**Background**

A consumer brand wants a small round robot vacuum for flats with hard floors, made for it under contract. It is for people who want the floor kept tidy between proper cleans and won't set up an app. In one pass it sweeps, sucks and wipes with a damp cloth. It sells at the bottom of the market, so cost comes before refinement. The maker is a moulder and assembler of small household appliances.

**Goals**

- Pick up dust, hair, fluff and crumbs, with 0.003 bar of suction.
- Sweep at least 10 mm beyond the body on both sides, to reach skirting boards.
- Travel at 0.15 m/s or more and cover most of a furnished 12 m² room on one charge.
- Get away from a wall or chair leg unaided within 10 s.
- Run for one hour on a charge.
- Start and stop with one button.
- Hold up to 50 g of dirt in a bin of at least 0.15 l, which lifts out from above without tools and stays shut in the hand.
- Let the user take off the cloth and the sweeping brushes by hand.

**Constraints**

- 200,000 a year.
- Pass under furniture with 75 mm of clear height. The body is at most 250 mm across; soft bristles may reach further.
- At most 550 g without dirt.
- Charge from an ordinary 5 V USB-C lead. It must not drive off while the lead is in, whichever way the button was left.
- Hair or a cord caught in a brush must not break the drive.
- Indoors, with dust and a little water from the cloth.
- The maker prefers moulds that open straight, with few moving cores. Assembly is by hand, with screwdrivers and small presses.

## Design

**What the floor asks**

I budget 440 g; the pieces may come nearer 480 g. At 440 g the weight is 4.3 N. Rolling should take about 0.16 N, and a damp cloth weighing 0.15 N adds about 0.12 N, so the robot needs 0.28 N of thrust. Both drags are estimates to be tested. The hard case is a wall: with no app and very little money, the robot must still turn away.

**Steering without sensors**

The usual answer is two driven wheels, bump switches and a controller. That means a second 17 g motor, a second reducer and code to maintain. I choose one motor that drives and steers. A vertical shaft drives a short axle through a 1:1 bevel pair, inside a carrier that swivels freely about the same shaft. Both wheels are fast on the axle, so on open floor the tyres hold the carrier's heading and the body trails on two idlers. When the body is blocked, the shaft's torque rises until one tyre skids. The carrier then swings until the robot can roll away.

The axle lies 122 mm ahead of the idlers. With the mass near the middle, the front carries 4.3 × 53/122 = 1.9 N, or 0.94 N a tyre. The tyres are 14 mm in radius and their middles 15.6 mm from the swivel. The bevel pair puts the same torque T on the axle and on the carrier, so one tyre does nearly all the work. At a friction of 0.6 it holds 0.56 N. The carrier bears on two greased pads 8 mm from its axis, which resist with about 1.9 × 0.2 × 8 = 3 mN m. It breaks away at T = (2 × 0.56 + 3/15.6)/(1/14 + 1/15.6) = 9.7 mN m, a thrust of 0.7 N. Pads out at 17 mm would resist with 6.5 mN m and raise the breakaway torque to 11.3 mN m. The pads lie on the fore-and-aft line, so the carrier rocks and loads both tyres alike.

The price is grip. Without help from the pads, 0.28 N of thrust puts 0.27 N on one tyre, so the floor needs a friction of about 0.3.

**One motor for wheels and brushes**

A 130-size motor at 7,500 rpm needs 54.9:1 for 137 rpm at the axle, which gives 0.20 m/s. Upright over the wheel well it would need 40 mm with its shaft and rear boss, and there are 27.5 mm between the well's roof and the deck. It therefore lies flat, and a one-start worm on a 24-tooth wheel turns the corner. A 14:32 spur pair does the rest. An all-spur train would need more stages and still have to turn the corner.

The second shaft, at 312 rpm, also drives the brushes. Separate brush motors would add two motors, and gears would have to bridge 80 mm to each brush. I use two equal take-off gears, which turn opposite ways, and a round silicone belt to each brush at 2:1. The brushes turn at 156 rpm, their front bristles moving inwards, and a belt slips when hair jams its brush. The robot moves 77 mm per brush turn, so with three fans of tufts one passes every 26 mm.

The motor is rated at 0.9 mN m. Taking a third of the power through the worm, the second shaft has 0.9 × 24/3 = 7.2 mN m. Two brushes of about 4 mN m each, driven at 2:1, take 4 of it, and 3.2 × 32/14 leaves 7.3 mN m at the axle. Rolling with the cloth takes 0.28 × 14 = 3.9. Breaking away exceeds the continuous figure for a few seconds, but the motor's peak of 3.7 mN m gives about 58.

Shafts are 2 mm stainless wire, knurled for pressed gears and running in greased plastic bores, since speeds and loads are low. The worm is nylon and its wheel acetal, so that unlike plastics rub.

**Air, bin and cloth**

The fan's spiral is 74.7 mm wide over its walls. Beside it, a 135.8 mm bay would leave 61 mm for the bin, less than the 64 mm suction mouth. I stack them: a flat 300-size motor and 56 mm impeller below, the bin above, the lid over both. Air rises through the bin's own nozzle, crosses the bin, drops through a felt filter into the fan and leaves through seven rear slots. At 9,000 rpm the blade tips run at about 26 m/s, and 1.2 × 26² = 811 Pa, so 300 Pa asks for 37% of the ideal. A foam ring under the bin seals the joint, squeezed by a third.

A soft lip stands 0.6 mm off the floor behind the nozzle. Its wings reach x = ±39 mm, past the bristles' inner limit of ±36 mm, and lead the sweepings to the mouth.

A cloth pressed down by the body would cost too much: 1 N on it would drag about 0.8 N, more than the 0.7 N at which a tyre skids. Mine lies on the floor by its own weight, towed by two slack loop straps with 1.5 mm of float.

**Power and wiring**

The motors draw 1.3 + 1.5 = 2.8 W. One protected 18650 cell of 3.7 V and 1.2 Ah holds 4.4 Wh. A small board under the button carries the USB-C socket, charger, fuses and one transistor for both motors. A supervisor holds the motors off while the lead is in. Three plugged leads run to the cell and motors below the level of the belts, and none crosses a moving joint.

**Making and putting together**

At 200,000 a year every stiff plastic piece is injection moulded. Shell, base and housings are ABS with walls mostly of 1.4 to 1.8 mm; gears, carrier and spindles are acetal; bin, wheels and hubs are PP. Most snap barbs are formed through windows or by laying the piece down in its mould, which keeps slides to the shell's charging port, the lid's catches, the belt grooves and the worm's bore. The turret covers the shell's gate. All 26 screws are 2.6 × 8.

The gearbox is closed first and screwed over the well. Carrier, bevel gear, wheels and cap follow from below; the main shaft's top end stands proud so that an anvil can back the pressing. Then come spindles, pulleys and belts, idlers, lip, fan, cell and board; the right belt is held aside for the board and one of its screws. The shell drops over and takes six screws from below. Bin, lid, brushes and cloth go on last, and these the user can remove. The cell is reached by taking off the shell.

**Check against the brief**

The model below has neither the drop sensors nor the altered nozzle, chimney, brush hubs and fan that I ask for here; it can't be released until it has them all.

- Height and width: met, 65 mm and 220 mm.
- Mass: met on the estimate, 440 to 480 g; to be weighed.
- Sweeping reach: met, 12 mm beyond the body's width on each side, and 17 mm past the rim at the farthest point.
- Speed: met, 0.20 m/s at the motor's rated speed.
- Run time: met on paper with the present fan, 4.4/2.8 = 1.6 h; to be tested with the stronger one.
- Suction of 0.003 bar: to be tested.
- Dust, hair and fluff: to be tested. Crumbs: missed. I expect only some 2.5 m/s in the nozzle, which leaves grit and crumbs behind, and the nozzle's edge, 3.5 mm off the floor, shuts out taller ones. A stronger fan would cost run time. The nozzle's front edge must rise, its passage narrow and the fan grow until crumbs go up it in a test; an hour's run leaves the fan and the drop sensors at most 4.4 − 1.3 = 3.1 W, the fan's fuse, which holds 0.5 A, must grow with it, and a narrower passage may clog with fluff.
- Wiping: not shown, as only the cloth's own 0.15 N presses on the floor; to be tested, and a heavier cloth would cost grip.
- Bin: met, about 0.21 l inside, with latches that a pull on the cover can't open. Only about half, 0.11 l, lies below the inlet's mouth, so it wants emptying early; the chimney must rise by about 4 mm to bring 0.15 l below it. Carrying 50 g is to be tested.
- Leaving a wall in 10 s, and covering 12 m²: to be tested. In an empty room the robot can fall into a repeating track.
- Jammed brush: the belt slips; to be tested.
- Button: met, one latching switch turns both motors on and off.
- Cloth and brushes off by hand: the cloth peels off its hook patches. The hubs are meant to let go at 13 N, but only 3.5 mm of them stands below the base to grip; to be tested.
- USB-C charging and its lockout: provided for on the board, to be tested.
- Dust and damp: to be tested; the shafts have no seals.
- Simple moulds: met, with slides for five of the mouldings.
- Hand assembly: met except for the 18 brush tufts, which need a tufting machine, the cloth's sewn straps and the soldered board. The maker must be asked whether to buy these in finished.
- Cost: not costed; parts, moulds and labour must be priced before release.

Nothing senses a stair, and the robot could fall on someone below. Drop sensors all round the base's rim must turn off the motors' transistor before a wheel passes the edge; their places and the stopping distance have to be tested, they add cost, and the robot will wait there to be fetched.

Two more weaknesses stay open. The brush hubs clear the floor by only 1.5 mm, so rug edges and cables can catch; their undersides must rise or slope up towards the rim, yet leave enough to grip when the hubs are pulled off. Slippery floors can leave it short of grip with the cloth on; the tyres' friction has to be measured on polished and damp floors, and below 0.3 they need a grippier rubber or the cloth less drag.

design.py (build123d, millimetres) builds the pieces and their assembly, and ends with product, the parts list, where each made piece names the folder of its shop programs. Its other words: bodies: what moves as one, the first standing still; joins: how the copies of a body hold; joints: a tree, each at 0 in the pose drawn; after: joints that move first; holds_by: the pair that keeps a setting, or hand, or load; flexible: thin and springy; stops: copies that meet at the end of a range; couples: gears, screws, belts and cables; followers: pushed along until they touch; rolls: how it runs on the floor; cables: drawn only; order: each copy with the way it comes from, and how far; show: about six seconds of the product at work; comes_out: pulls right out; along: threaded on before the wire is fixed; pushed: stays until it is moved on; in_place: wound, tied or threaded where it sits; limbs: a latch, tab or flap that bends as part of its piece; yearly: how many are made in a year; spec: the ratings, loads, sizes and flows of such a product; drives: what moves each axis; tools: tool points with their payload. Part 1 of 2:

FILE: design.py
"""Small round robot vacuum: bump-and-go drive, two belt-driven side brushes, fan, bin and mop cloth."""

import math

from build123d import *

# +y is forward. Pieces are drawn at their working height, about their own axis.

ADD, CUT = Mode.ADD, Mode.SUBTRACT
SIDES = (-1, 1)
CENTRE = [(0, 0)]


def polar(radius, degrees, about=(0, 0)):
    return about[0] + radius * math.cos(math.radians(degrees)), about[1] + radius * math.sin(math.radians(degrees))


def both(*places):
    """The places, and their mirror images on the left."""
    return [(side * x, y) for x, y in places for side in SIDES]


def lean(height, degrees):
    return height * math.tan(math.radians(degrees))


# Mouldings and screws
DRAFT, WALL_DRAFT = 0.6, 1.5
SHELL_WALL, WALL, THIN_WALL = 1.8, 1.6, 1.2
SCREW_D, SCREW_L = 2.6, 8
PILOT_D, SCREW_HOLE_D, BOSS_D = 2.1, 3.0, 5.6
SHAFT_D, SHAFT_BORE, SHAFT_SEAT = 2, 2.2, 1.92  # steel shaft, its greased bore and its press fit on a knurl
HEAD_D, HEAD_H, STOP_H, CAP_T = 3.4, 0.8, 0.6, 1  # a press fit stops on a shaft's collar, or on the closed end of its own bore
END_PLAY, THRUST_PLAY, SEAT_PLAY = 0.3, 0.1, 0.05
BARB, BEAD = 0.3, 0.24  # overlap of a small snap, and of a bead that strips off its core

# Body
BODY_R, UNDER_Z, SEAM_Z, DECK_Z, SEAM_GAP = 110, 5, 10, 60, 0.2
FLOOR_Z = UNDER_Z + WALL
RIM_EDGE, RIM_TOP = (108.9, 57), (99.6, 59.6)
DECK_R, GROOVE_Z = 97.3, 58
CEILING_Z, LEDGE_UNDER_Z = DECK_Z - SHELL_WALL, GROOVE_Z - SHELL_WALL
NOTCH_X, NOTCH_Y, NOTCH_W, NOTCH_SWEEP, NOTCH_DRAFT = 100.5, 8.8, 11.2, 15, 1.7
SCOOP_W, SCOOP_Y, SCOOP_Z, SCOOP_SLOPE = 18.6, -94, 53, 13
PANEL_W, PANEL_Z, PANEL_R, PANEL_DRAFT = 63, 35, 107.2, 2.5
VENTS, VENT_W, VENT_PITCH, VENT_TOP_Z, VENT_FOOT_R = 7, 4.2, 8, 51.5, 108.3
TURRET_AT, TURRET_R, TURRET_FLANGE_R, TURRET_Z, TURRET_SEAT_Z = (0, 58), 22.6, 24.6, 65, 58.8
BUTTON_AT, BUTTON_R, BUTTON_GAP, BUTTON_TRAVEL = (41.5, 66), 10.3, 0.6, 2
LID_FRONT_Y, LID_HALF_W, LID_CORNER_R, LID_FLANK_R, LID_GAP, DECK_END_Y = 20.4, 78.4, 53.4, 65, 0.6, -67
CATCH_X, CATCH_W, CATCH_T, CATCH_Z, CATCH_BARB, CATCH_SWING, CATCH_TAPER = 73.6, 12, 1.2, 48.5, 0.6, 4.5, 8  # the lid's two spring legs
BUTTON_COLLAR_Z, BUTTON_FLANGE_Z, BUTTON_FLANGE_T = 57.2, 56.7, 1.1
PILLARS, PILLAR_Z = both(*(polar(98.3, a) for a in (47, -5, -62))), 47
RIM_RIBS = (12, 36, 62, 82, -22, -42, -71)  # degrees round the right half

# Swivelling drive
WELL_AT, WELL_R, WELL_Z = (0, 69), 27.5, 29.5
WHEEL_R, WHEEL_X, WHEEL_W, WHEEL_RIM_R, TREADS = 14, 12, 8, 11.5, 28
AXLE_Z = WHEEL_R
CARRIER_R, CARRIER_HALF_W, CARRIER_TOP_Z, THRUST_R = 19, 11.6, 28.1, 8
CAP_SCREWS, CAP_PEGS = [(0, -15.4), (0, 15.4)], [(-7, -14.4), (7, 14.4)]
BEVEL_M, BEVEL_TEETH, BEVEL_FRONT, BEVEL_BACK, BEVEL_HUB = 0.8, 16, 4.4, 7.3, 9.85  # measured from the apex
SPIGOT_D, SPIGOT_Z = 6, AXLE_Z + BEVEL_HUB + THRUST_PLAY

# Gearbox, in its own plan about the main shaft
MODULE, BACKLASH, SHIFT = 0.5, 0.1, 0.3
WHEEL_TEETH, PINION_TEETH, MAIN_TEETH, TAKE_OFF_TEETH = 24, 14, 32, 23
GEAR_BORE, MESH_IN = 2.15, 0.1  # the bores stand closer than the pitch circles, as the teeth push the shafts apart through their play
GEAR_CENTRES = MODULE * (PINION_TEETH + MAIN_TEETH) / 2 - MESH_IN
GEARBOX_TURN, SPLIT_Z, FLANGE_T = -30, 40, 1.8
SECOND_AT, PIN_AT = polar(GEAR_CENTRES, -90), polar(GEAR_CENTRES, -30)
WORM_R, WORM_L, WORM_HUB_L, WORM_MESH = 3, 12, 4.5, 8.2
WORM_Y = SECOND_AT[1] - MODULE * WHEEL_TEETH / 2 - WORM_R
MOTOR_X, MOTOR_D, MOTOR_FLATS, MOTOR_L, MOTOR_NOSE_D, MOTOR_TABS, MOTOR_SHAFT_L = -11.4, 20, 15, 25, 6.15, 14, 13  # 130-size motor
WORM_START = -MOTOR_X - WORM_MESH
WORM_BORE_L = MOTOR_SHAFT_L - WORM_START
GEAR_ROOM, MOTOR_ROOM_L = (-9.6, 13.6, -26, 9.6), 35
CASE_FLOOR_Z, COVER_ROOF_Z = SPLIT_Z - MOTOR_FLATS / 2 - 0.1, 44.2
GEAR_SEAT_Z, GEAR_TOP_Z, TAKE_OFF_Z = 34.2, 42.6, 46.4
MAIN_GEAR_Z = GEAR_SEAT_Z + STOP_H
CASE_SCREWS, CASE_PEGS = [(-15, 4), (19, -19), (-30, -36.2)], [(-36, -6.4), (4, -29.8)]
CASE_FEET, FOOT_Z = [(19.6, 2), (-24, -3.6), (-17, -36.2)], SPLIT_Z - FLANGE_T  # two feet on the well, one on a post
PEG_D, EAR_R, CASE_WALL, CASE_BOSS_H, WHEEL_FACE = 2, 3.6, 1.4, 7, 3
DRIVE_RATIO = WHEEL_TEETH * MAIN_TEETH / PINION_TEETH


def from_gearbox(place):
    return polar(math.hypot(*place), math.degrees(math.atan2(place[1], place[0])) + GEARBOX_TURN, WELL_AT)


TAKE_OFFS = [from_gearbox(SECOND_AT), from_gearbox(PIN_AT)]

# Side brushes
BRUSHES, RECESS_R, RECESS_Z, TOWER_Z = both((79, 28)), 15, 14, 48  # the left brush mirrors the right one
BELT_Z, BELT_D, SMALL_PULLEY_R, LARGE_PULLEY_R, PULLEY_W = 52, 1.5, 4.5, 9, 3.8
BELT_CENTRES = math.dist(TAKE_OFFS[1], BRUSHES[1])
SPINDLE_D, SPINDLE_HEX, COLLAR_D, COLLAR_Z, HUB_STEP_Z = 4.8, 3.8, 8, 12.3, 4.9
SPINDLE_END_D, SPINDLE_FLATS = 3.2, 2.4
HUB_R, HUB_Z, SWEEP_R = 13.5, 1.5, 43
TUFT_FANS, TUFT_PITCH, TUFT_START, TUFT_TIP_W, TUFT_STRANDS = 3, 30, 33, 12, 3  # three fans of three tufts; a tuft is two bundles of strands
TUFT_ANGLES = [fan * 360 / TUFT_FANS + k * TUFT_PITCH for fan in range(TUFT_FANS) for k in (-1, 0, 1)]
TUFTS = len(TUFT_ANGLES)
TUFT_D, TUFT_DEPTH, TUFT_Z, TUFT_DROOP, TUFT_BEND = 2, 4, 3.8, 9, 2.6  # the floor bends the bristles up by 1.3 mm

# Idlers, nozzle, lip and cloth
IDLERS, IDLER_R, IDLER_W, IDLER_PIN_L, CLIP_X = both((57, -53)), 11, 7, 20, 8.3
NOZZLE_Y, NOZZLE_W, NOZZLE_D, NOZZLE_BOW, NOZZLE_Z, CHIMNEY_Z = 8, 64, 8.6, 2, 3.5, 45
LIP_Y, LIP_Z, LIP_T, LIP_SQUEEZE, WING_L, WING_SWEEP = 1, 0.6, 1.2, 0.25, 9.5, 40
BAR_Y, BAR_W, BAR_D, BAR_Z = -3.6, 66, 10.4, 13.6
BAR_SCREWS = [(x, BAR_Y) for x in (-27, 0, 27)]
PATCHES, PATCH_W, PATCH_T, STRAP_L, STRAP_SEAM = both((32, -31)), 22, 1, 36, 4
CLOTH_Y, CLOTH_HALF_W, CLOTH_D, CLOTH_T = -12, 62, 54, 1.5
CLOTH_FLOAT = UNDER_Z - 2 * PATCH_T - CLOTH_T

# Fan
FAN_AT, IMPELLER_R, BLADES, VOLUTE_Z, TIP_GAP = (0, -49), 28, 14, 27, 0.8
FAN_MOTOR_D, FAN_MOTOR_H, FAN_SHAFT_L, CUP_H = 24.4, 12.3, 7, 9  # 300-size motor and its seat
IMPELLER_Z, IMPELLER_HUB_Z, IMPELLER_T = FLOOR_Z + 10, FLOOR_Z + FAN_MOTOR_H + 2.5, 1.1
VOLUTE_ARCS, VOLUTE_END_Y, FAN_COVER_END_Y = ((2, 32.5), (-4.5, 39)), -49, -40  # centre and radius of each arc
FAN_SCREWS = [(27.5, 25), (-30, 25.5), (-36, -33), (26, -31.5)]  # from the fan's axis
HOOK_W, HOOK_BARB, HOOK_Z = 5, 0.8, FLOOR_Z + FAN_MOTOR_H + 0.15  # two hooks over the motor
INLET_R, INLET_Z, LEAD_GAP = 17, VOLUTE_Z + WALL, 4.4
GASKET_R, GASKET_Z, GASKET_T = (20.6, 26), 29, 3  # soft open-cell foam, which the bin squeezes by a third

# Bin
BIN_Y, BIN_W, BIN_D, BIN_CORNER_R, BIN_Z, BIN_TOP_Z = -30, 134, 92.6, 39, 31, 55
BIN_GAP, BIN_WELL_Z, BIN_POSTS = 0.9, 44, both((42, -4))
LATCH_W, LATCH_WINDOW, LATCH_Z, LATCH_GAP, LATCH_REACH = 16, 10, 48.5, 0.1, 2.7  # the cover's two latches
LUG_W, LUG_H = 7, 0.95  # the lugs on the bin that they catch under
SIEVE_R, SIEVE_Z, SIEVE_BEAD_Z, RING_Z, FILTER_T = 21.6, 41, 37.6, 35.5, 1

# Cell and board
CELL_AT, CELL_D, CELL_L, CELL_Z = (-79.5, -26), 18.6, 68, 17.4  # protected 18650 cell
CLAMP_SPAN, CLAMP_W, CLAMP_Z, PAD_T = 28, 12, 19, 2
CLAMP_SCREWS = [(CELL_AT[0] + side * CLAMP_SPAN / 2, CELL_AT[1]) for side in SIDES]
BOARD_Z, BOARD_T = 33, 1.6
BOARD_TOP_Z = BOARD_Z + BOARD_T
BOARD_OUTLINE = [(24, 50), (60, 50), (60, 85), (31, 102), (13, 102), (13, 90), (24, 84)]
BOARD_SCREWS = [(34, 54.5), (55.5, 54.5), (32.5, 94.5)]
USB_AT, USB_PORT = (20.5, 98.8), (13.4, 7.6)  # USB-C receptacle, and the opening for its plug's overmould
LAMP_AT, LAMP_HOLE_D = (29.6, 100), 2  # the charging lamp
DRIVE_PLUG_AT, FAN_PLUG_AT, CELL_PLUG_AT = (29, 74), (54.5, 68), (53.5, 77)  # JST PH, 2 mm pitch
SWITCH_W, SWITCH_H, PLUNGER_D, PLUNGER_Z = 8.5, 8.5, 3, 46.1
WIRE_D, WIRE_GUIDES = 1.2, [(-35, 27, 90), (25, 27, 90), (56, 8, 0)]  # x, y and turn of each pair of pegs


# Features that many pieces share. Each works on the part that is being built.

def drafted(sketch, z0, z1, angle=DRAFT):
    """The sketch at z0, drawn out to z1 and narrowing on the way."""
    way = (0, 0, math.copysign(1, z1 - z0))
    solids = [Solid.extrude(face.moved(Pos(0, 0, z0)), (0, 0, z1 - z0)) for face in sketch.faces()]
    sides = lambda solid: [f for f in solid.faces() if f.bounding_box().size.Z > 0.01]
    return [solid.draft(sides(solid), Plane((0, 0, z0), z_dir=way), angle) if angle else solid for solid in solids]


def prism(sketch, z0, z1, mode=ADD, angle=DRAFT):
    add(drafted(sketch, z0, z1, angle), mode=mode)


def posts(places, d, z0, z1, mode=ADD, angle=DRAFT):
    """Round posts or cored holes, d across at z0 and narrowing towards z1."""
    height = abs(z1 - z0)
    with Locations(*[Plane((x, y, z0), z_dir=(0, 0, z1 - z0)).location for x, y in places]):
        standing = (Align.CENTER, Align.CENTER, Align.MIN)
        if angle:
            Cone(d / 2, d / 2 - lean(height, angle), height, align=standing, mode=mode)
        else:
            Cylinder(d / 2, height, align=standing, mode=mode)


def turned(profile, places=CENTRE, mode=ADD):
    """Revolves a profile of (r, z) or (r, z, fillet) corners about upright axes."""
    with BuildPart() as body:
        with BuildSketch(Plane.XZ) as section:
            add(outline([corner[:2] for corner in profile]))
            for r, z, radius in (corner for corner in profile if len(corner) == 3):
                fillet(section.vertices().sort_by_distance((r, z, 0))[0], radius)
        revolve(axis=Axis.Z)
    with Locations(*places):
        add(body.part, mode=mode)


def bore(places, d, z0, z1, lead=0.3):
    """A straight seat or bearing with a lead-in at z0."""
    way = math.copysign(lead, z1 - z0)
    turned([(0, z0), (d / 2 + lead, z0), (d / 2, z0 + way), (d / 2, z1), (0, z1)], places, CUT)


def pegs(places, d, z0, z1, lead=0.3):
    way = math.copysign(lead, z1 - z0)
    turned([(0, z0), (d / 2, z0), (d / 2, z1 - way), (d / 2 - lead, z1), (0, z1)], places)


def screw_bosses(places, root_z, top_z):
    posts(places, BOSS_D + lean(abs(top_z - root_z), DRAFT), root_z, top_z)
    posts(places, PILOT_D, top_z, root_z, CUT)


def cored_posts(places, top_z, foot_d):
    """Tall screw posts on the base, cored from both ends."""
    step_z = top_z - SCREW_L
    posts(places, foot_d, FLOOR_Z, step_z + THIN_WALL)
    posts(places, BOSS_D, step_z, top_z)
    posts(places, PILOT_D, top_z, step_z, CUT)
    posts(places, foot_d - 2.6, UNDER_Z, step_z, CUT)


def paired(profile, width, plane=Plane.XZ, mode=ADD):
    """A profile and its mirror image about the upright axis, each drawn out to a width."""
    with BuildSketch(plane, mode=Mode.PRIVATE) as pair:
        add(outline(profile))
        mirror(about=Plane.YZ)
    extrude(pair.sketch, width / 2, dir=plane.z_dir, both=True, mode=mode)


def outline(corners, radius=0):
    clockwise = sum((b[0] - a[0]) * (b[1] + a[1]) for a, b in zip(corners, corners[1:] + corners[:1])) > 0
    with BuildSketch() as shape:
        Polygon(*(corners[::-1] if clockwise else corners), align=None)
        if radius:
            fillet(shape.vertices(), radius)
    return shape.sketch


def oblong(width, depth, places=CENTRE, radius=0, turn=0):
    with BuildSketch() as shape:
        with Locations(*places):
            RectangleRounded(width, depth, radius, turn) if radius else Rectangle(width, depth, turn)
    return shape.sketch


def spokes(count, r0, r1, width, start=0):
    with BuildSketch() as shape:
        with PolarLocations((r0 + r1) / 2, count, start):
            Rectangle(r1 - r0, width)
    return shape.sketch


def swept_vanes(count, r0, r1, sweep, width):
    """Curved vanes that trail by sweep degrees from r0 to r1."""
    with BuildSketch() as vane:
        with BuildLine():
            ThreePointArc(polar(r0, 0), polar((r0 + r1) / 2, -0.62 * sweep), polar(r1, -sweep))
            offset(amount=width / 2)
        make_face()
    with BuildSketch() as shape:
        with PolarLocations(0, count):
            add(vane.sketch)
    return shape.sketch


# The outside. The turret's concentric grain and the deck's brushed grain are the tools' finish, and aren't drawn

def lid_outline(grow=0):
    """Straight in front, with two large corners, and running out into the deck's circle at the rear."""
    y, corner_x, flank_x = LID_FRONT_Y - LID_CORNER_R, LID_HALF_W - LID_CORNER_R, LID_HALF_W - LID_FLANK_R
    with BuildSketch() as shape:
        with BuildLine():
            Line((0, LID_FRONT_Y + grow), (corner_x, LID_FRONT_Y + grow))
            CenterArc((corner_x, y), LID_CORNER_R + grow, 0, 90)
            flank = CenterArc((flank_x, y), LID_FLANK_R + grow, -60, 60)
            Polyline(flank @ 0, ((flank @ 0).X, -BODY_R), (0, -BODY_R))
            mirror(about=Plane.YZ)
        make_face()
        if grow:
            add(oblong(2 * BODY_R, BODY_R, [(0, DECK_END_Y + grow - BODY_R / 2)]))
        Circle(DECK_R + min(grow, 1), mode=Mode.INTERSECT)
        if not grow:
            fillet(shape.vertices().filter_by_position(Axis.Y, -DECK_R + 5, y - 5), 20)
    return shape.sketch


def notch_outline(grow=0, x=NOTCH_X):
    """The two side notches, swept back towards their mouths."""
    x0, x1, half = x - grow, BODY_R + 8, NOTCH_W / 2 + grow
    middle = lambda x: NOTCH_Y - lean(x - NOTCH_X, NOTCH_SWEEP)
    with BuildSketch() as shape:
        add(outline([(x0, middle(x0) - half), (x1, middle(x1) - half), (x1, middle(x1) + half), (x0, middle(x0) + half)]))
        mirror(about=Plane.YZ)
    return shape.sketch


def bin_outline(grow=0):
    return oblong(BIN_W + 2 * grow, BIN_D + 2 * grow, [(0, BIN_Y)], BIN_CORNER_R + grow)


def bay_outline(grow):
    """The bin, with room for its latches."""
    return bin_outline(grow) + oblong(LATCH_W + 2 * grow + 1, BIN_D + 2 * (LATCH_REACH + grow), [(0, BIN_Y)], grow)


def rim_breaks():
    """Each notch runs through the rim into the groove, and the rim's ends are rounded."""
    with BuildSketch() as shape:
        Circle(RIM_TOP[0] - 0.4)
        add(notch_outline(x=DECK_R))
        fillet(shape.vertices().filter_by(lambda v: abs(v.X) < NOTCH_X), 2)
        Circle(DECK_R + 0.6, mode=CUT)
        add(notch_outline(3, DECK_R), mode=Mode.INTERSECT)
    return shape.sketch


def panel_cone(inset):
    radius = lambda z: PANEL_R - inset - lean(z - PANEL_Z, PANEL_DRAFT)
    return [(0, PANEL_Z - 3), (radius(PANEL_Z - 3), PANEL_Z - 3), (radius(DECK_Z + 2), DECK_Z + 2), (0, DECK_Z + 2)]


def shell_hollows(grow):
    """Sinks notches, lid recess, turret seat, finger scoop and vent panel; grown by the wall, the same shapes bound the room inside."""
    top = DECK_Z + 1
    prism(notch_outline(grow), top, UNDER_Z, CUT, NOTCH_DRAFT)
    prism(lid_outline(LID_GAP + grow), top, GROOVE_Z - grow, CUT)
    inner, outer, seat = TURRET_R - WALL - 0.1 - grow, TURRET_FLANGE_R + 0.6 + grow, TURRET_SEAT_Z - grow
    turned([(inner, seat), (outer, seat), (outer + 0.1, top), (inner - 0.1, top)], [TURRET_AT], CUT)
    with BuildPart() as scoop:
        prism(oblong(SCOOP_W + 2 * grow, 20, [(0, SCOOP_Y + grow - 10)]), top, SCOOP_Z - 4, angle=WALL_DRAFT)
        split(bisect_by=Plane((0, SCOOP_Y, SCOOP_Z - grow), z_dir=(0, lean(1, SCOOP_SLOPE), 1)))
    with BuildPart() as panel:
        prism(oblong(PANEL_W + 2 * grow, 24, [(0, -BODY_R + 6)]), top, PANEL_Z - grow, angle=WALL_DRAFT)
        turned(panel_cone(grow), mode=CUT)
    add(scoop.part, mode=CUT)
    add(panel.part, mode=CUT)


def vent_slots(beyond=0.15):
    """The slots notch the ledge and open downwards behind the lower wall, so the core forms them without a slide."""
    with BuildPart() as reach:
        turned(panel_cone(-beyond))
        posts(CENTRE, 2 * VENT_FOOT_R + 0.6, SEAM_Z, PANEL_Z + beyond)
    with BuildPart() as slots:
        places = [((k - (VENTS - 1) / 2) * VENT_PITCH, -BODY_R + 6) for k in range(VENTS)]
        prism(oblong(VENT_W + 0.4, 12, places), SEAM_Z, VENT_TOP_Z)
        add(reach.part, mode=Mode.INTERSECT)
    return slots.part


def charging_ports(length=12):
    with BuildPart() as ports:
        with BuildSketch(Plane.XZ.offset(9 - BODY_R)):
            with Locations((USB_AT[0], BOARD_TOP_Z + 1.6)):
                RectangleRounded(*USB_PORT, 2.5)
            with Locations((LAMP_AT[0], BOARD_TOP_Z + 1)):
                Circle(LAMP_HOLE_D / 2)
        extrude(amount=-length)
    return ports.part


def make_shell():
    w, rim_z = SHELL_WALL, SEAM_Z + SEAM_GAP
    with BuildPart() as room:
        turned([(0, rim_z - 1), (BODY_R - w, rim_z - 1), (RIM_EDGE[0] - w, RIM_EDGE[1] - 1.4), (RIM_TOP[0] + w, RIM_TOP[1] - 2.3),
                (RIM_TOP[0] + w - 0.2, LEDGE_UNDER_Z), (DECK_R - w + 0.1, LEDGE_UNDER_Z), (DECK_R - w, CEILING_Z), (0, CEILING_Z)])
        shell_hollows(w)
    with BuildPart() as shell:
        turned([(0, rim_z), (BODY_R, rim_z), (*RIM_EDGE, 0.8), (*RIM_TOP, 0.4), (RIM_TOP[0] - 0.2, GROOVE_Z), (DECK_R + 0.1, GROOVE_Z),
                (DECK_R, DECK_Z, 0.6), (0, DECK_Z)])
        shell_hollows(0)
        prism(rim_breaks(), DECK_Z + 1, GROOVE_Z, CUT, NOTCH_DRAFT)
        add(room.part, mode=CUT)
        add(vent_slots(), mode=CUT)
        add(charging_ports(), mode=CUT)
        posts([BUTTON_AT], 2 * (BUTTON_R + BUTTON_GAP + THIN_WALL), CEILING_Z, BUTTON_COLLAR_Z)
        posts([BUTTON_AT], 2 * (BUTTON_R + BUTTON_GAP), DECK_Z, BUTTON_COLLAR_Z, CUT)
        # The bin's well, pockets for the lid's catches, and bosses for the six screws
        prism(bay_outline(BIN_GAP + WALL), LEDGE_UNDER_Z, BIN_WELL_Z, angle=1)
        prism(oblong(6.4, CATCH_W + 4, both((CATCH_X - 1.4, BIN_Y))), LEDGE_UNDER_Z, CATCH_Z)
        prism(bay_outline(BIN_GAP), GROOVE_Z, BIN_WELL_Z - 1, CUT, 1)
        prism(oblong(4.2, CATCH_W + 1, both((CATCH_X - 1.8, BIN_Y))), GROOVE_Z, CATCH_Z, CUT)
        screw_bosses(PILLARS, LEDGE_UNDER_Z, PILLAR_Z)
    return shell.part


def lid_catches():
    """Each barb has a lead-in of 25 degrees, and lets go over 45 degrees at a pull of about 10 N. The legs taper, so that they swing out of their pockets as the lid's rear is lifted."""
    x, tip, z = CATCH_X, CATCH_X + 0.2 + CATCH_BARB, CATCH_Z - CATCH_BARB - SEAT_PLAY
    with BuildPart() as catches:
        paired([(x - CATCH_T - 0.4, GROOVE_Z), (x, GROOVE_Z), (x, z + tip - x), (tip, z), (tip, z - 0.4), (x - 0.2, z - 2.5), (x - 0.9, z - 2.5),
                (x - CATCH_T, GROOVE_Z - 0.5)], 2 * CATCH_W)
        prism(oblong(2 * BODY_R, CATCH_W), GROOVE_Z, z - 3, Mode.INTERSECT, CATCH_TAPER)
    return catches.part


def make_lid():
    with BuildPart() as lid:
        prism(lid_outline(), GROOVE_Z, DECK_Z, angle=2)
        fillet(lid.edges().group_by(Axis.Z)[-1], 0.6)
        # A rib that holds the bin down on its gasket, and the catches
        with BuildPart():
            prism(bin_outline(-1), GROOVE_Z, BIN_TOP_Z + THIN_WALL)
            prism(bin_outline(-1 - THIN_WALL), BIN_TOP_Z, GROOVE_Z, CUT)
        with Locations((0, BIN_Y)):
            add(lid_catches())
    return lid.part


def make_turret():
    r, crown = TURRET_R, 0.3
    with BuildPart() as turret:
        turned([(0, TURRET_Z), (r - 0.5, TURRET_Z - crown, 1), (r, DECK_Z, 0.5), (TURRET_FLANGE_R - 0.1, DECK_Z, 0.3), (TURRET_FLANGE_R, TURRET_SEAT_Z),
                (r - WALL + 0.1, TURRET_SEAT_Z), (r - WALL - 0.4, TURRET_Z - crown - WALL, 0.5), (0, TURRET_Z - WALL)])
    return turret.part


def make_button():
    r, flange_z, under_z, dish = BUTTON_R, BUTTON_FLANGE_Z, BUTTON_FLANGE_Z - BUTTON_FLANGE_T, 0.4
    with BuildPart() as button:
        turned([(0, DECK_Z - dish), (r - 0.1, DECK_Z, 0.5), (r, flange_z), (r + 1.9, flange_z), (r + 2, under_z), (r - 1.3, under_z),
                (r - 1.4, DECK_Z - 1.5), (0, DECK_Z - dish - 1.4)])
        # The slit stem springs on to the switch's plunger
        posts(CENTRE, PLUNGER_D + 2.4, DECK_Z - 1, PLUNGER_Z)
        bore(CENTRE, PLUNGER_D - 0.1, PLUNGER_Z, PLUNGER_Z + 3)
        posts(CENTRE, PLUNGER_D - 0.1, PLUNGER_Z + 3, DECK_Z - dish - 1.4, CUT)
        prism(oblong(2 * PLUNGER_D, 1.1), PLUNGER_Z, PLUNGER_Z + 4, CUT)
    return button.part


# The base and what it carries

def nozzle_outline(grow=0):
    """Straight behind and bowed in front."""
    x, back, front = NOZZLE_W / 2, NOZZLE_Y - NOZZLE_D / 2, NOZZLE_Y + NOZZLE_D / 2
    with BuildSketch() as shape:
        with BuildLine():
            Polyline((-x, front - NOZZLE_BOW), (-x, back), (x, back), (x, front - NOZZLE_BOW))
            ThreePointArc((x, front - NOZZLE_BOW), (0, front), (-x, front - NOZZLE_BOW))
        make_face()
        fillet(shape.vertices(), 2.5)
        if grow:
            offset(amount=grow)
    return shape.sketch


def lip_outline(ahead, behind, longer=0):
    """A band along the lip: straight behind the nozzle, with two wings that reach past the brushes' inner edge and lead their sweepings to the mouth."""
    tip = polar(WING_L + longer, WING_SWEEP, (NOZZLE_W / 2, LIP_Y))
    edge = lambda by: [(NOZZLE_W / 2 - lean(by, WING_SWEEP / 2), LIP_Y + by), polar(by, WING_SWEEP + 90, tip)]
    half = [*edge(ahead), *edge(-behind)[::-1]]
    return outline([*half, *[(-x, y) for x, y in half[::-1]]])


def volute_outline(end_y, grow=0):
    """The fan's spiral, about its axis: two arcs from the tongue, and a duct to the rear."""
    (y1, r1), (y2, r2) = VOLUTE_ARCS
    tongue, leaves = polar(r1, -50, (0, y1)), polar(r2, 195, (0, y2))
    with BuildSketch() as shape:
        with BuildLine():
            CenterArc((0, y1), r1, -50, 140)
            CenterArc((0, y2), r2, 90, 105)
            Polyline(leaves, (leaves[0] + lean(leaves[1] - end_y, 15), end_y), (tongue[0] + lean(tongue[1] - end_y, 11), end_y), tongue)
        make_face()
        if grow:
            offset(amount=grow, kind=Kind.INTERSECTION)
    return shape.sketch


def idler_windows():
    """Openings over the barbs of an idler's clips, through which the core forms them."""
    with BuildPart() as windows:
        for side in SIDES:
            with BuildSketch(Plane.XY.offset(IDLER_R - 0.85)):
                add(oblong(2.5, SHAFT_D + 0.1, [(side * CLIP_X, 0)]))
            with BuildSketch(Plane.XY.offset(IDLER_R + 9)):
                add(oblong(3.5, SHAFT_D + 1.1, [(side * CLIP_X, 0)]))
            loft(ruled=True)
    return windows.part


def idler_housing(grow):
    """The room of an idler and of its pin's clips; grown by the wall, their outside."""
    width, length, top = IDLER_W + 2.4, 2 * IDLER_R + 3.6, 2 * IDLER_R + 1.5
    with BuildPart() as housing:
        prism(oblong(width + 2 * grow, length + 2 * grow), UNDER_Z, top + grow)
        fillet(housing.edges().group_by(Axis.Z)[-1].filter_by(Axis.X), 9 + grow)
        prism(oblong(4.6 + 2 * grow, 7.8 + 2 * grow, both((CLIP_X, 0))), UNDER_Z, IDLER_R + 7 + grow)
        if not grow:
            prism(oblong(2 * CLIP_X, SHAFT_D + 0.2), UNDER_Z, IDLER_R + SHAFT_D / 2)
    return housing.part


def idler_clips():
    with BuildPart() as clips:
        prism(oblong(2.2, 5.2, both((CLIP_X, 0))), IDLER_R + 7, IDLER_R - 2.6)
        with BuildSketch(Plane.YZ):
            add(outline([(-1.15, IDLER_R - 2.6), (1.15, IDLER_R - 2.6), (0.65, IDLER_R - 1.3), (0.65, IDLER_R), (-0.65, IDLER_R), (-0.65, IDLER_R - 1.3)]))
        extrude(amount=IDLER_PIN_L, both=True, mode=CUT)
    return clips.part


def hook_windows():
    """Openings under the barbs of the fan motor's hooks, through which the cavity forms them."""
    r, spread = FAN_MOTOR_D / 2, 2 * lean(HOOK_Z - UNDER_Z, 3)
    with BuildPart() as windows:
        for side in SIDES:
            for z, grow in ((UNDER_Z, spread), (HOOK_Z, 0)):
                with BuildSketch(Plane.XY.offset(z)):
                    add(oblong(HOOK_W + 0.2 + grow, HOOK_BARB + 0.3 + grow, [(0, side * (r - HOOK_BARB / 2 - 0.05))]))
            loft(ruled=True)
    return windows.part


def fan_housing():
    """The spiral wall and the motor's cup, about the fan's axis, each with a gap for the motor's leads."""
    r, top = FAN_MOTOR_D / 2, HOOK_Z + 1.6
    with BuildPart() as housing:
        prism(volute_outline(VOLUTE_END_Y, WALL), FLOOR_Z, VOLUTE_Z)
        prism(volute_outline(VOLUTE_END_Y - 6, 0.1), VOLUTE_Z, FLOOR_Z, CUT)
        with BuildPart():
            posts(CENTRE, FAN_MOTOR_D + 2.8, FLOOR_Z, FLOOR_Z + CUP_H)
            bore(CENTRE, FAN_MOTOR_D - 0.1, FLOOR_Z + CUP_H, FLOOR_Z, 0.4)
            prism(oblong(HOOK_W + 3, 4 * r), FLOOR_Z + CUP_H, FLOOR_Z, CUT)
        prism(oblong(30, LEAD_GAP, [(25, 0)]), VOLUTE_Z, FLOOR_Z, CUT)
        with BuildPart():
            paired([(r - HOOK_BARB, FLOOR_Z), (r + 2.1, FLOOR_Z), (r + 1.2, top), (r + 0.1, top), (r - HOOK_BARB, HOOK_Z + 0.3)], 2 * HOOK_W, Plane.YZ)
            prism(oblong(HOOK_W, 4 * r), FLOOR_Z, top, Mode.INTERSECT)
    return housing.part


def cell_cradle():
    with BuildPart() as cradle:
        prism(oblong(CELL_D + 3, 1.2, [(0, y) for y in (-18, -6, 6, 18)]), FLOOR_Z, CELL_Z - 2)
        with Locations((0, 0, CELL_Z)):
            Cylinder(CELL_D / 2, CELL_L, rotation=(90, 0, 0), mode=CUT)
        prism(oblong(10, 1.2, [(0, side * (CELL_L / 2 + 1)) for side in SIDES]), FLOOR_Z, CELL_Z - 3)
        prism(oblong(1.2, 4, both(*[(3, side * (CELL_L / 2 + 3)) for side in SIDES])), FLOOR_Z, CELL_Z - 3.5)
    return cradle.part


def make_base():
    rim, notch_inset = 2.3, lean(DECK_Z + 1 - SEAM_Z, NOTCH_DRAFT) - 0.1
    bore_d = SPINDLE_D + 0.25
    with BuildPart() as base:
        turned([(0, UNDER_Z), (BODY_R - 0.1, UNDER_Z, 0.5), (BODY_R, SEAM_Z), (0, SEAM_Z)])
        prism(notch_outline(-notch_inset), UNDER_Z - 1, SEAM_Z + 1, CUT, 1)
        with BuildPart(mode=CUT):
            posts(CENTRE, 2 * (BODY_R - rim), SEAM_Z, FLOOR_Z, angle=2)
            prism(notch_outline(SHELL_WALL - notch_inset), UNDER_Z, SEAM_Z + 1, CUT, 1)
        # Ribs that centre the shell
        with BuildSketch(mode=Mode.PRIVATE) as ribs:
            with Locations(*[Rot(0, 0, angle) * Pos(BODY_R - SHELL_WALL - 2.7, 0) for angle in RIM_RIBS]):
                Rectangle(5, 1.1)
            mirror(about=Plane.YZ)
        prism(ribs.sketch, FLOOR_Z, SEAM_Z + 3)
        # Drive well, brush recesses with their towers, idler housings and screw pillars
        posts([WELL_AT], 2 * (WELL_R + WALL), FLOOR_Z, WELL_Z + WALL - 0.4, angle=1)
        posts(BRUSHES, 2 * (RECESS_R + WALL), FLOOR_Z, RECESS_Z + WALL, angle=1)
        posts(BRUSHES, bore_d + 3, RECESS_Z + WALL, TOWER_Z)
        posts(PILLARS, 9.8, FLOOR_Z, PILLAR_Z)
        with Locations(CELL_AT):
            add(cell_cradle())
        with Locations(*IDLERS):
            add(idler_housing(1.4))
            add(idler_housing(0), mode=CUT)
            add(idler_clips())
            add(idler_windows(), mode=CUT)
        posts([WELL_AT], 2 * WELL_R, UNDER_Z, WELL_Z, CUT, 1)
        bore([WELL_AT], SPIGOT_D + 0.15, WELL_Z + WALL - 0.4, WELL_Z)
        posts(BRUSHES, 2 * RECESS_R, UNDER_Z, RECESS_Z, CUT, 1)
        posts(BRUSHES, bore_d, RECESS_Z, TOWER_Z, CUT)
        posts(PILLARS, 6.9, UNDER_Z, PILLAR_Z - WALL, CUT)
        posts(PILLARS, SCREW_HOLE_D, PILLAR_Z - WALL, PILLAR_Z, CUT, 0)
        # Suction slot with a funnel that finds the bin's nozzle, and the slit for the lip
        prism(nozzle_outline(0.2 + WALL), FLOOR_Z, SEAM_Z + 1)
        prism(nozzle_outline(0.2), SEAM_Z + 1, UNDER_Z, CUT)
        prism(nozzle_outline(1.2), SEAM_Z + 1, SEAM_Z - 1.5, CUT, 25)
        prism(lip_outline(LIP_T / 2 + 0.2, LIP_T / 2 + 0.2, 0.3), FLOOR_Z, UNDER_Z, CUT)
        with Locations(FAN_AT):
            add(fan_housing())
            add(hook_windows(), mode=CUT)
        cored_posts([(FAN_AT[0] + x, FAN_AT[1] + y) for x, y in FAN_SCREWS], VOLUTE_Z, 6)
        screw_bosses(BAR_SCREWS, FLOOR_Z, BAR_Z)
        screw_bosses(CLAMP_SCREWS, FLOOR_Z, CLAMP_Z)
        screw_bosses([from_gearbox(foot) for foot in CASE_FEET[:2]], WELL_Z + WALL - 0.4, FOOT_Z)
        cored_posts([from_gearbox(CASE_FEET[2])], FOOT_Z, 7.6)
        # Posts for the board, for the bin, and for the wires
        cored_posts(BOARD_SCREWS, BOARD_Z, 7.6)
        posts(BIN_POSTS, 6.4, FLOOR_Z, BIN_Z)
        posts(BIN_POSTS, 3.8, BIN_Z, FLOOR_Z, CUT)
        posts([polar(side * 3.6, turn, (x, y)) for x, y, turn in WIRE_GUIDES for side in SIDES], 2, FLOOR_Z, FLOOR_Z + 5)
    return base.part


def make_idler():
    hub, rim, edge = IDLER_W / 2 + 0.8, IDLER_R - 1.5, IDLER_W / 2
    half = [(SHAFT_BORE / 2, hub), (2.3, hub), (2.4, 0.7), (rim - 0.1, 0.7), (rim, edge), (IDLER_R - 0.3, edge, 0.5)]
    with BuildPart() as idler:
        turned([*half, (IDLER_R, 0), *[(r, -z, *rest) for r, z, *rest in half[::-1]]])
    return idler.part


def make_lip():
    with BuildPart() as lip:
        with BuildSketch(mode=Mode.PRIVATE) as flange:
            add(lip_outline(LIP_T / 2, 2.5))
            add(oblong(BAR_W, BAR_D - 2, [(0, BAR_Y - 1)], 1))
        prism(flange.sketch, FLOOR_Z, FLOOR_Z + LIP_T, angle=2)
        prism(lip_outline(LIP_T / 2, LIP_T / 2), FLOOR_Z, LIP_Z, angle=1.5)
        posts(BAR_SCREWS, BOSS_D + 0.4, FLOOR_Z, FLOOR_Z + LIP_T, CUT)
    return lip.part


def make_lip_bar():
    edge_z = FLOOR_Z + LIP_T - LIP_SQUEEZE
    with BuildPart() as bar:
        prism(oblong(BAR_W, BAR_D, [(0, BAR_Y)], 2), edge_z, BAR_Z + WALL, angle=1)
        prism(oblong(BAR_W - 2.6, BAR_D - 2.6, [(0, BAR_Y)], 0.8), edge_z, BAR_Z, CUT, 1)
        posts(BAR_SCREWS, SCREW_HOLE_D, BAR_Z, BAR_Z + WALL, CUT, 0)
    return bar.part


def make_cell_clamp():
    roof_z, inside, width = CELL_Z + CELL_D / 2 + 0.7 * PAD_T, CELL_D / 2 + 0.5, CLAMP_W
    half = [(inside - 0.4, roof_z), (inside, CLAMP_Z), (CLAMP_SPAN / 2 + 3.6, CLAMP_Z), (CLAMP_SPAN / 2 + 3.6, CLAMP_Z + WALL),
            (inside + 1.4, CLAMP_Z + WALL), (inside + 1, roof_z + WALL)]
    with BuildPart() as clamp:
        with BuildSketch(Plane.XZ) as section:
            add(outline([*half, *[(-x, z) for x, z in half[::-1]]]))
            fillet(section.vertices().group_by(Axis.Y)[-1], 2)
            fillet(section.vertices().filter_by_position(Axis.Y, roof_z - 0.01, roof_z + 0.01).sort_by_distance((0, roof_z, 0))[:2], 0.6)
        extrude(amount=width, both=True)
        prism(oblong(CLAMP_SPAN + 7, width, radius=2), CLAMP_Z, roof_z + WALL, Mode.INTERSECT, 3)
        posts(both((CLAMP_SPAN / 2, 0)), SCREW_HOLE_D, CLAMP_Z, CLAMP_Z + WALL, CUT, 0)
    return clamp.part


def make_cell_pad():
    with BuildPart() as pad:
        extrude(oblong(14, 10, radius=1), PAD_T)
    return pad.part


def make_cloth():
    """It lies on the floor by its own weight (0.15 N when damp), and carries none of the robot's. Its overlocked edge isn't drawn"""
    with BuildPart() as cloth:
        with BuildSketch() as shape:
            Ellipse(CLOTH_HALF_W, CLOTH_D)
            split(bisect_by=Plane.XZ)
            fillet(shape.vertices().group_by(Axis.Y)[-1], 5)
        extrude(amount=CLOTH_T)
    return cloth.part


# Gears and gearbox

def tooth_flank(module, teeth, shift, backlash, deeper=0):
    """Radius and half angle (degrees) of a 20 degree involute tooth at its root, at the foot, middle and end of its flank."""
    pitch_r, pressure = module * teeth / 2, math.radians(20)
    base_r, root_r, tip_r = pitch_r * math.cos(pressure), pitch_r - (1.25 - shift) * module - deeper, pitch_r + (1 + shift) * module
    involute = lambda angle: math.tan(angle) - angle
    half = (module * (math.pi / 2 + 2 * shift * math.tan(pressure)) - backlash / 2) / (2 * pitch_r) + involute(pressure)
    foot_r = max(base_r, root_r + 0.2 * module)
    return [(r, math.degrees(half - involute(math.acos(min(base_r / r, 1))))) for r in (root_r, foot_r, (foot_r + tip_r) / 2, tip_r)]


def toothed(flank, teeth):
    """A wheel's outline, with a tooth on +x."""
    root, foot, middle, tip = flank
    edges = []
    for k in range(teeth):
        at = lambda point, side, k=k: polar(point[0], 360 * k / teeth + side * point[1])
        edges += [Edge.make_line(at(root, -1), at(foot, -1)), Edge.make_three_point_arc(at(foot, -1), at(middle, -1), at(tip, -1)),
                  Edge.make_line(at(tip, -1), at(tip, 1)), Edge.make_three_point_arc(at(tip, 1), at(middle, 1), at(foot, 1)),
                  Edge.make_line(at(foot, 1), at(root, 1)), Edge.make_line(at(root, 1), at(root, -1, k + 1))]
    return Face(Wire(edges))


def spur_teeth(teeth, z0, z1, shift=0):
    """Thinned and sunk deeper to suit the closer bores. Under load the contact ratio of both pairs is 1.4."""
    prism(toothed(tooth_flank(MODULE, teeth, shift, BACKLASH + MESH_IN / 2, MESH_IN), teeth), z0, z1, angle=0)


def belt_groove(pitch_r):
    floor, half, out = pitch_r - BELT_D / 2, 0.5, 2
    turned([(floor, BELT_Z - half), (floor + out, BELT_Z - half - lean(out, 25)), (floor + out, BELT_Z + half + lean(out, 25)), (floor, BELT_Z + half)], mode=CUT)


def make_worm():
    """Nylon, on an acetal wheel. All teeth and bores get a grease for plastics before the cover goes on."""
    lead, root, tip = math.pi * MODULE, WORM_R - 1.25 * MODULE, WORM_R + MODULE
    half = lambda r: lead / 4 + BACKLASH / 2 + lean(r - WORM_R, 20)
    with BuildPart() as turn:
        with BuildLine() as path:
            Helix(lead, lead, WORM_R)
        with BuildSketch(Plane.XZ):
            add(outline([(root, -half(root)), (tip + 0.2, -half(tip + 0.2)), (tip + 0.2, half(tip + 0.2)), (root, half(root))]))
        sweep(path=path.line, is_frenet=True)
    with BuildPart() as worm:
        hub = root - 0.05
        turned([(0, 0), (hub, 0), (hub, WORM_HUB_L - 0.8), (tip, WORM_HUB_L + 0.6), (tip, WORM_L - 1.2), (hub, WORM_L), (0, WORM_L)])
        for k in range(-4, 3):
            add(turn.part.moved(Pos(0, 0, WORM_MESH + k * lead)), mode=CUT)
        bore(CENTRE, SHAFT_SEAT, 0, WORM_BORE_L)
    return worm.part


def make_worm_wheel():
    """Its teeth are straight; the worm's curved flank bears on them 0.7 mm from the middle of their face, clear of the edges."""
    top_z = GEAR_TOP_Z - STOP_H
    with BuildPart() as wheel:
        prism(toothed(tooth_flank(MODULE, WHEEL_TEETH, 0, 2 * BACKLASH), WHEEL_TEETH), SPLIT_Z - WHEEL_FACE / 2, SPLIT_Z + WHEEL_FACE / 2, angle=0)
        spur_teeth(PINION_TEETH, GEAR_SEAT_Z + 0.2, SPLIT_Z - WHEEL_FACE / 2, SHIFT)
        posts(CENTRE, 4.6, GEAR_SEAT_Z, top_z, angle=0)
        bore(CENTRE, SHAFT_SEAT, top_z, GEAR_SEAT_Z)
    return wheel.part


def make_main_gear():
    z0, z1 = MAIN_GEAR_Z, MAIN_GEAR_Z + WHEEL_FACE
    with BuildPart() as gear:
        spur_teeth(MAIN_TEETH, z0, z1, -SHIFT)
        posts(CENTRE, 11.8, z1, z0 + 1.6, CUT, 2)
        posts(CENTRE, 5, z0, GEAR_TOP_Z)
        bore(CENTRE, SHAFT_SEAT, z0, GEAR_TOP_Z)
    return gear.part


def make_take_off_gear():
    z0, z1, top = TAKE_OFF_Z + 0.4, BELT_Z - PULLEY_W / 2, BELT_Z + PULLEY_W / 2
    with BuildPart() as gear:
        spur_teeth(TAKE_OFF_TEETH, z0, z1)
        turned([(0, z1), (7, z1 - 0.3), (7, z1 + 1), (0, z1 + 1)], mode=CUT)
        posts(CENTRE, 2 * SMALL_PULLEY_R + 1, z1 - 0.5, top, angle=0)
        belt_groove(SMALL_PULLEY_R)
        posts(CENTRE, 7.8, z0, z0 + 2, CUT, 2)
        posts(CENTRE, 4.6, z0 + 2, TAKE_OFF_Z)
        bore(CENTRE, SHAFT_SEAT, TAKE_OFF_Z, top - CAP_T)
    return gear.part


def mitre_gear(bore_from, bore_to):
    """A straight mitre gear with its apex at the origin. The tooth is that of a spur gear on the back cone, seen from the apex."""
    pitch_r, slant = BEVEL_M * BEVEL_TEETH / 2, math.sqrt(0.5)
    flank = []
    for r, half in tooth_flank(BEVEL_M, BEVEL_TEETH / slant, 0, 2 * BACKLASH):
        flank.append((r * slant / (2 * pitch_r - r * slant), half / slant))
    tip_r = pitch_r + 0.6
    with BuildPart() as gear:
        for z in (BEVEL_FRONT, BEVEL_BACK):
            with BuildSketch(Plane.XY.offset(z)):
                add(toothed([(slope * z, half) for slope, half in flank], BEVEL_TEETH))
        loft(ruled=True)
        posts(CENTRE, 2 * tip_r, BEVEL_BACK, 0, Mode.INTERSECT, 2)
        posts(CENTRE, 2 * tip_r + 0.2, BEVEL_BACK, BEVEL_BACK + 1, angle=0)
        posts(CENTRE, 9, BEVEL_BACK + 1, BEVEL_HUB)
        turned([(2.2, BEVEL_BACK - 0.6), (3.3, BEVEL_BACK - 0.6), (3.4, BEVEL_HUB), (2.1, BEVEL_HUB)], mode=CUT)
        bore(CENTRE, SHAFT_SEAT, bore_from, bore_to)
    return gear.part


def make_bevel_gear():
    return mitre_gear(BEVEL_HUB, BEVEL_FRONT + CAP_T)


def make_axle_gear():
    return mitre_gear(BEVEL_FRONT, BEVEL_HUB)


def shaft_profile(z0, z1, headed=False, stop_z=None, lead=0.3):
    """A wire with chamfered ends; it may have a head under z0, or a collar over stop_z."""
    r, head_r = SHAFT_D / 2, HEAD_D / 2
    start = [(head_r - 0.2, z0 - HEAD_H), (head_r, z0 - HEAD_H + 0.2), (head_r, z0), (r, z0)] if headed else [(r - lead, z0), (r, z0 + lead)]
    collar = [(r, stop_z), (head_r, stop_z), (head_r, stop_z + STOP_H), (r, stop_z + STOP_H)] if stop_z else []
    return [(0, start[0][1]), *start, *collar, (r, z1 - lead), (r - lead, z1), (0, z1)]


# The main shaft stands proud of the cover, so that an anvil can back it while its bevel gear is pressed on
MAIN_SHAFT = shaft_profile(AXLE_Z + BEVEL_FRONT + CAP_T, TAKE_OFF_Z + 0.2, stop_z=GEAR_SEAT_Z)

SECOND_SHAFT = shaft_profile(CASE_FLOOR_Z - CASE_WALL + THRUST_PLAY, BELT_Z + PULLEY_W / 2 - CAP_T, stop_z=GEAR_TOP_Z - STOP_H)
TAKE_OFF_PIN = shaft_profile(CASE_FLOOR_Z - END_PLAY, BELT_Z + PULLEY_W / 2 - CAP_T, headed=True)
AXLE = shaft_profile(CAP_T - WHEEL_X - WHEEL_W, WHEEL_X + WHEEL_W - CAP_T, stop_z=BEVEL_FRONT - STOP_H)


def shaft(profile):
    with BuildPart() as wire:
        turned(profile)
    return wire.part


def make_main_shaft():
    return shaft(MAIN_SHAFT)


def make_second_shaft():
    return shaft(SECOND_SHAFT)


def make_take_off_pin():
    return shaft(TAKE_OFF_PIN)


def make_axle():
    return shaft(AXLE)


def gear_room(grow=0):
    x0, x1, y0, y1 = GEAR_ROOM
    return oblong(x1 - x0 + 2 * grow, y1 - y0 + 2 * grow, [((x0 + x1) / 2, (y0 + y1) / 2)], 5 + grow)


def motor_room(grow=0):
    return oblong(MOTOR_ROOM_L + 2 * grow, MOTOR_D + 0.3 + 2 * grow, [(MOTOR_X + 0.3 - MOTOR_ROOM_L / 2, WORM_Y)], 0.5 + grow)


def lead_way(way):
    return drafted(oblong(6, 6, [(MOTOR_X - MOTOR_ROOM_L - 1.5, WORM_Y)]), SPLIT_Z, SPLIT_Z + way * 0.8, 5)


def gearbox_half(way, gear_z, ears):
    """A tub for the gears and one for the motor, under (way -1) or over (way 1) a flange at the split."""
    motor_z, wall = SPLIT_Z + way * (MOTOR_FLATS / 2 + 0.1), CASE_WALL
    with BuildSketch() as flange:
        add(gear_room(wall + 2))
        add(motor_room(wall + 2))
        with Locations(*ears, *CASE_PEGS):
            Circle(EAR_R)
    prism(flange.sketch, SPLIT_Z, SPLIT_Z + way * FLANGE_T, angle=1)
    prism(gear_room(wall), SPLIT_Z, gear_z + way * wall, angle=1)
    prism(motor_room(wall), SPLIT_Z, motor_z + way * wall, angle=1)
    prism(gear_room(), SPLIT_Z, gear_z, CUT, 1)
    prism(motor_room(), SPLIT_Z, motor_z, CUT, 1)
    # Seat for the motor's nose, a rib behind its can, and a way out for its leads
    with Locations((MOTOR_X + 1, WORM_Y, SPLIT_Z)):
        Cylinder(MOTOR_NOSE_D / 2 + 0.05, 8, rotation=(0, 90, 0), mode=CUT)
    prism(oblong(1.2, 12, [(MOTOR_X - MOTOR_L - 0.8, WORM_Y)]), motor_z, motor_z - way * 2.2)
    add(lead_way(way), mode=CUT)


def make_gearbox_case():
    under_z = CASE_FLOOR_Z - CASE_WALL
    with BuildPart() as case:
        gearbox_half(-1, CASE_FLOOR_Z, CASE_SCREWS + CASE_FEET)
        posts(CASE_SCREWS, BOSS_D - 0.2, SPLIT_Z - FLANGE_T, SPLIT_Z - CASE_BOSS_H)
        posts(CASE_SCREWS, PILOT_D, SPLIT_Z, SPLIT_Z - CASE_BOSS_H, CUT)
        posts(CASE_FEET, SCREW_HOLE_D, SPLIT_Z, SPLIT_Z - FLANGE_T, CUT, 0)
        pegs(CASE_PEGS, PEG_D, SPLIT_Z, SPLIT_Z + FLANGE_T)
        # The spigot passes through the well's roof; the carrier turns on it
        posts(CENTRE, SPIGOT_D + 0.05, under_z, SPIGOT_Z)
        chamfer(case.edges().group_by(Axis.Z)[0], 0.4)
        posts([(0, 0), SECOND_AT], 5, CASE_FLOOR_Z, GEAR_SEAT_Z - END_PLAY)
        bore(CENTRE, GEAR_BORE, GEAR_SEAT_Z - END_PLAY, SPIGOT_Z, 0.2)
        bore([SECOND_AT], GEAR_BORE, GEAR_SEAT_Z - END_PLAY, under_z, 0.2)
        # The take-off pin's lower bearing, with a pocket for its head
        posts([PIN_AT], 5.4, CASE_FLOOR_Z - 0.5, CASE_FLOOR_Z + 2.2)
        posts([PIN_AT], HEAD_D + 0.4, under_z, CASE_FLOOR_Z, CUT, 0)
        bore([PIN_AT], GEAR_BORE, CASE_FLOOR_Z, CASE_FLOOR_Z + 2.2, 0.2)
    return case.part


def make_gearbox_cover():
    top_z, shafts = TAKE_OFF_Z - END_PLAY, [(0, 0), SECOND_AT, PIN_AT]
    with BuildPart() as cover:
        gearbox_half(1, COVER_ROOF_Z, CASE_SCREWS)
        posts(CASE_SCREWS, SCREW_HOLE_D, SPLIT_Z, SPLIT_Z + FLANGE_T, CUT, 0)
        posts(CASE_FEET, 6, SPLIT_Z, SPLIT_Z + FLANGE_T, CUT, 0)
        bore(CASE_PEGS, PEG_D + 0.1, SPLIT_Z, SPLIT_Z + FLANGE_T)
        posts(shafts, 5, COVER_ROOF_Z, GEAR_TOP_Z + END_PLAY)
        posts(shafts, 5, COVER_ROOF_Z + 1, top_z)
        bore(shafts, GEAR_BORE, GEAR_TOP_Z + END_PLAY, top_z, 0.2)
    return cover.part


# Carrier and wheels
# Both wheels are fast on the axle, so the carrier keeps its own heading like a tractor, and the body trails into line behind it on its idlers.
# When the body is blocked, the main shaft's torque skids the left tyre and the carrier swings round until the robot can roll away.

def carrier_outline(grow=0):
    with BuildSketch() as shape:
        Circle(CARRIER_R + grow)
        Rectangle(2 * (CARRIER_HALF_W + grow), 3 * CARRIER_R, mode=Mode.INTERSECT)
    return shape.sketch


def axle_bearings():
    with Locations((0, 0, AXLE_Z)):
        Cylinder(SHAFT_BORE / 2, 3 * CARRIER_HALF_W, rotation=(0, 90, 0), mode=CUT)


def make_carrier():
    roof_z = CARRIER_TOP_Z - WALL
    with BuildPart() as carrier:
        prism(carrier_outline(), AXLE_Z, CARRIER_TOP_Z)
        prism(carrier_outline(-WALL), AXLE_Z, roof_z, CUT)
        # Two greased pads bear the front weight on the well's roof and let the carrier turn at 3 mN m.
        # They lie on its fore-and-aft line, so that it can rock and load both tyres alike
        prism(oblong(1.6, 3, [(0, side * THRUST_R) for side in SIDES], 0.7), CARRIER_TOP_Z, WELL_Z, angle=5)
        # The hub and its bore are greased too. Against a wall it leans on the bevel gear's hub, before the bore can cock on the spigot
        posts(CENTRE, SPIGOT_D + 3.2, roof_z, SPIGOT_Z + THRUST_PLAY)
        posts(CENTRE, SPIGOT_D + 3.2, CARRIER_TOP_Z, WELL_Z - END_PLAY)
        bore(CENTRE, SPIGOT_D + 0.2, WELL_Z - END_PLAY, SPIGOT_Z)
        posts(CAP_SCREWS, BOSS_D - 0.4, roof_z, AXLE_Z)
        posts(CAP_SCREWS, PILOT_D, AXLE_Z, roof_z, CUT)
        posts(CAP_PEGS, PEG_D + 2.6, roof_z, AXLE_Z)
        bore(CAP_PEGS, PEG_D + 0.1, AXLE_Z, AXLE_Z + 3)
        posts(CAP_PEGS, PEG_D + 0.1, AXLE_Z + 3, roof_z, CUT)
        axle_bearings()
    return carrier.part


def make_carrier_cap():
    room, under_z = 7.8, AXLE_Z - FLANGE_T
    with BuildPart() as cap:
        prism(carrier_outline(), AXLE_Z, under_z, angle=2)
        for grow, mode in ((0, ADD), (-1.2, CUT)):
            with BuildPart(mode=mode) as trough:
                prism(oblong(2 * (CARRIER_HALF_W - 0.2 + grow), 2 * (room + 1.2 + grow)), AXLE_Z, AXLE_Z - room - 1.2 - grow, angle=1)
                fillet(trough.edges().group_by(Axis.Z)[0].filter_by(Axis.X), 6 + grow)
        posts(CAP_SCREWS, SCREW_HOLE_D, AXLE_Z, under_z, CUT, 0)
        pegs(CAP_PEGS, PEG_D, AXLE_Z, AXLE_Z + 2)
        axle_bearings()
    return cap.part


def make_drive_wheel():
    r, w = WHEEL_RIM_R, WHEEL_W
    with BuildPart() as hub:
        turned([(0, 0), (2.5, 0), (2.6, w - 1.8), (r - 1.4, w - 1.8), (r - 1.3, 0.6), (r - 0.4, 0.6), (r - 0.06, 1), (r, w - 1.2), (r + 0.9, w - 1.2), (r + 0.9, w - 0.3),
                (2.6, w - 0.3), (2.5, w), (0, w)])
        bore(CENTRE, SHAFT_SEAT, 0, w - CAP_T)
    return hub.part


def make_tyre():
    z0, z1 = 0.4, WHEEL_W - 1.2
    with BuildPart() as tyre:
        turned([(WHEEL_RIM_R - 0.4, z0), (WHEEL_R, z0, 1), (WHEEL_R, z1, 1), (WHEEL_RIM_R - 0.4, z1)])
        prism(spokes(TREADS, WHEEL_R - 0.6, WHEEL_R + 1, 1, 180 / TREADS), 0, WHEEL_W, CUT, 0)
    return tyre.part


# Side brushes

def spindle_end(d, play=0):
    with BuildSketch() as shape:
        Circle(d / 2 + play)
        Rectangle(2 * d, SPINDLE_FLATS + 2 * play, mode=Mode.INTERSECT)
    return shape.sketch


def hexagon(flats):
    with BuildSketch() as shape:
        RegularPolygon(flats / 2, 6, major_radius=False, rotation=30)
    return shape.sketch


def make_spindle():
    """Both ends are split and barbed: the pulley snaps on over two flats, and the hub over a hexagon, which lets go at a pull of 13 N."""
    collar_top, shoulder_z, barb_z = RECESS_Z - END_PLAY, TOWER_Z + END_PLAY, BELT_Z + PULLEY_W / 2 + THRUST_PLAY
    r, top_r, barb_r = SPINDLE_D / 2, SPINDLE_D / 2 - lean(shoulder_z - collar_top, DRAFT), SPINDLE_END_D / 2 + BARB + 0.1
    flat, end_z = SPINDLE_HEX / 2 - lean(COLLAR_Z - HUB_STEP_Z, DRAFT), HUB_STEP_Z - 2
    with BuildPart() as spindle:
        turned([(0, COLLAR_Z), (r, COLLAR_Z), (COLLAR_D / 2, COLLAR_Z + 0.05), (COLLAR_D / 2, collar_top - 0.05), (r, collar_top), (top_r, shoulder_z), (0, shoulder_z)])
        # Two narrow flats keep the parting line off the bearings, and two grooves core the shank between them
        paired([(r - 0.1, collar_top), (r + 1, collar_top), (r + 1, shoulder_z), (top_r - 0.1, shoulder_z)], SPINDLE_D, mode=CUT)
        paired([(0.7, RECESS_Z + 4), (r, RECESS_Z + 3.8), (r, TOWER_Z - 5.8), (0.7, TOWER_Z - 6)], 1.8, Plane.YZ, CUT)
        prism(spindle_end(SPINDLE_END_D), shoulder_z, barb_z, angle=0)
        with BuildPart():
            turned([(0, barb_z), (barb_r, barb_z), (barb_r, barb_z + 0.4), (barb_r - 0.6, barb_z + 1.6), (0, barb_z + 1.6)])
            prism(spindle_end(SPINDLE_D), barb_z, barb_z + 2, Mode.INTERSECT, 0)
        prism(hexagon(SPINDLE_HEX), COLLAR_Z, end_z)
        paired([(flat - 0.5, HUB_STEP_Z), (flat, HUB_STEP_Z), (flat + BARB + 0.1, HUB_STEP_Z - 0.4), (flat + BARB + 0.1, HUB_STEP_Z - 0.7),
                (flat - 0.3, end_z - 0.6), (flat - 0.9, end_z - 0.6)], 2)
        prism(oblong(1.2, COLLAR_D), end_z - 1, COLLAR_Z - 0.6, CUT, 0)
        prism(oblong(1, COLLAR_D), shoulder_z - 2, barb_z + 2, CUT, 0)
    return spindle.part


def make_pulley():
    r, z0, z1 = LARGE_PULLEY_R, BELT_Z - PULLEY_W / 2, BELT_Z + PULLEY_W / 2
    with BuildPart() as pulley:
        turned([(0, TOWER_Z + END_PLAY), (3, TOWER_Z + END_PLAY), (3.1, z0), (r + 0.8, z0), (r + 0.8, z1), (r - 2, z1), (r - 2.1, z0 + 1.3), (3.1, z0 + 1.3), (3, z1), (0, z1)])
        belt_groove(r)
        prism(spokes(4, 2.6, r - 1.5, 1, 45), z0 + 1, z1 - 0.6)
        prism(spindle_end(SPINDLE_END_D, 0.08), TOWER_Z, z1, CUT, 0)
        posts(CENTRE, SPINDLE_END_D + 0.5, TOWER_Z + END_PLAY, TOWER_Z + 0.6, CUT, 45)
    return pulley.part


def tuft_place(k):
    """Where a tuft leaves the hub, with +x along its bristles."""
    return Rot(0, 0, TUFT_ANGLES[k]) * Pos(HUB_R, 0, TUFT_Z) * Rot(0, TUFT_DROOP, 0)


def tuft_way(k):
    return (tuft_place(k) * Pos(1, 0, 0)).position - tuft_place(k).position
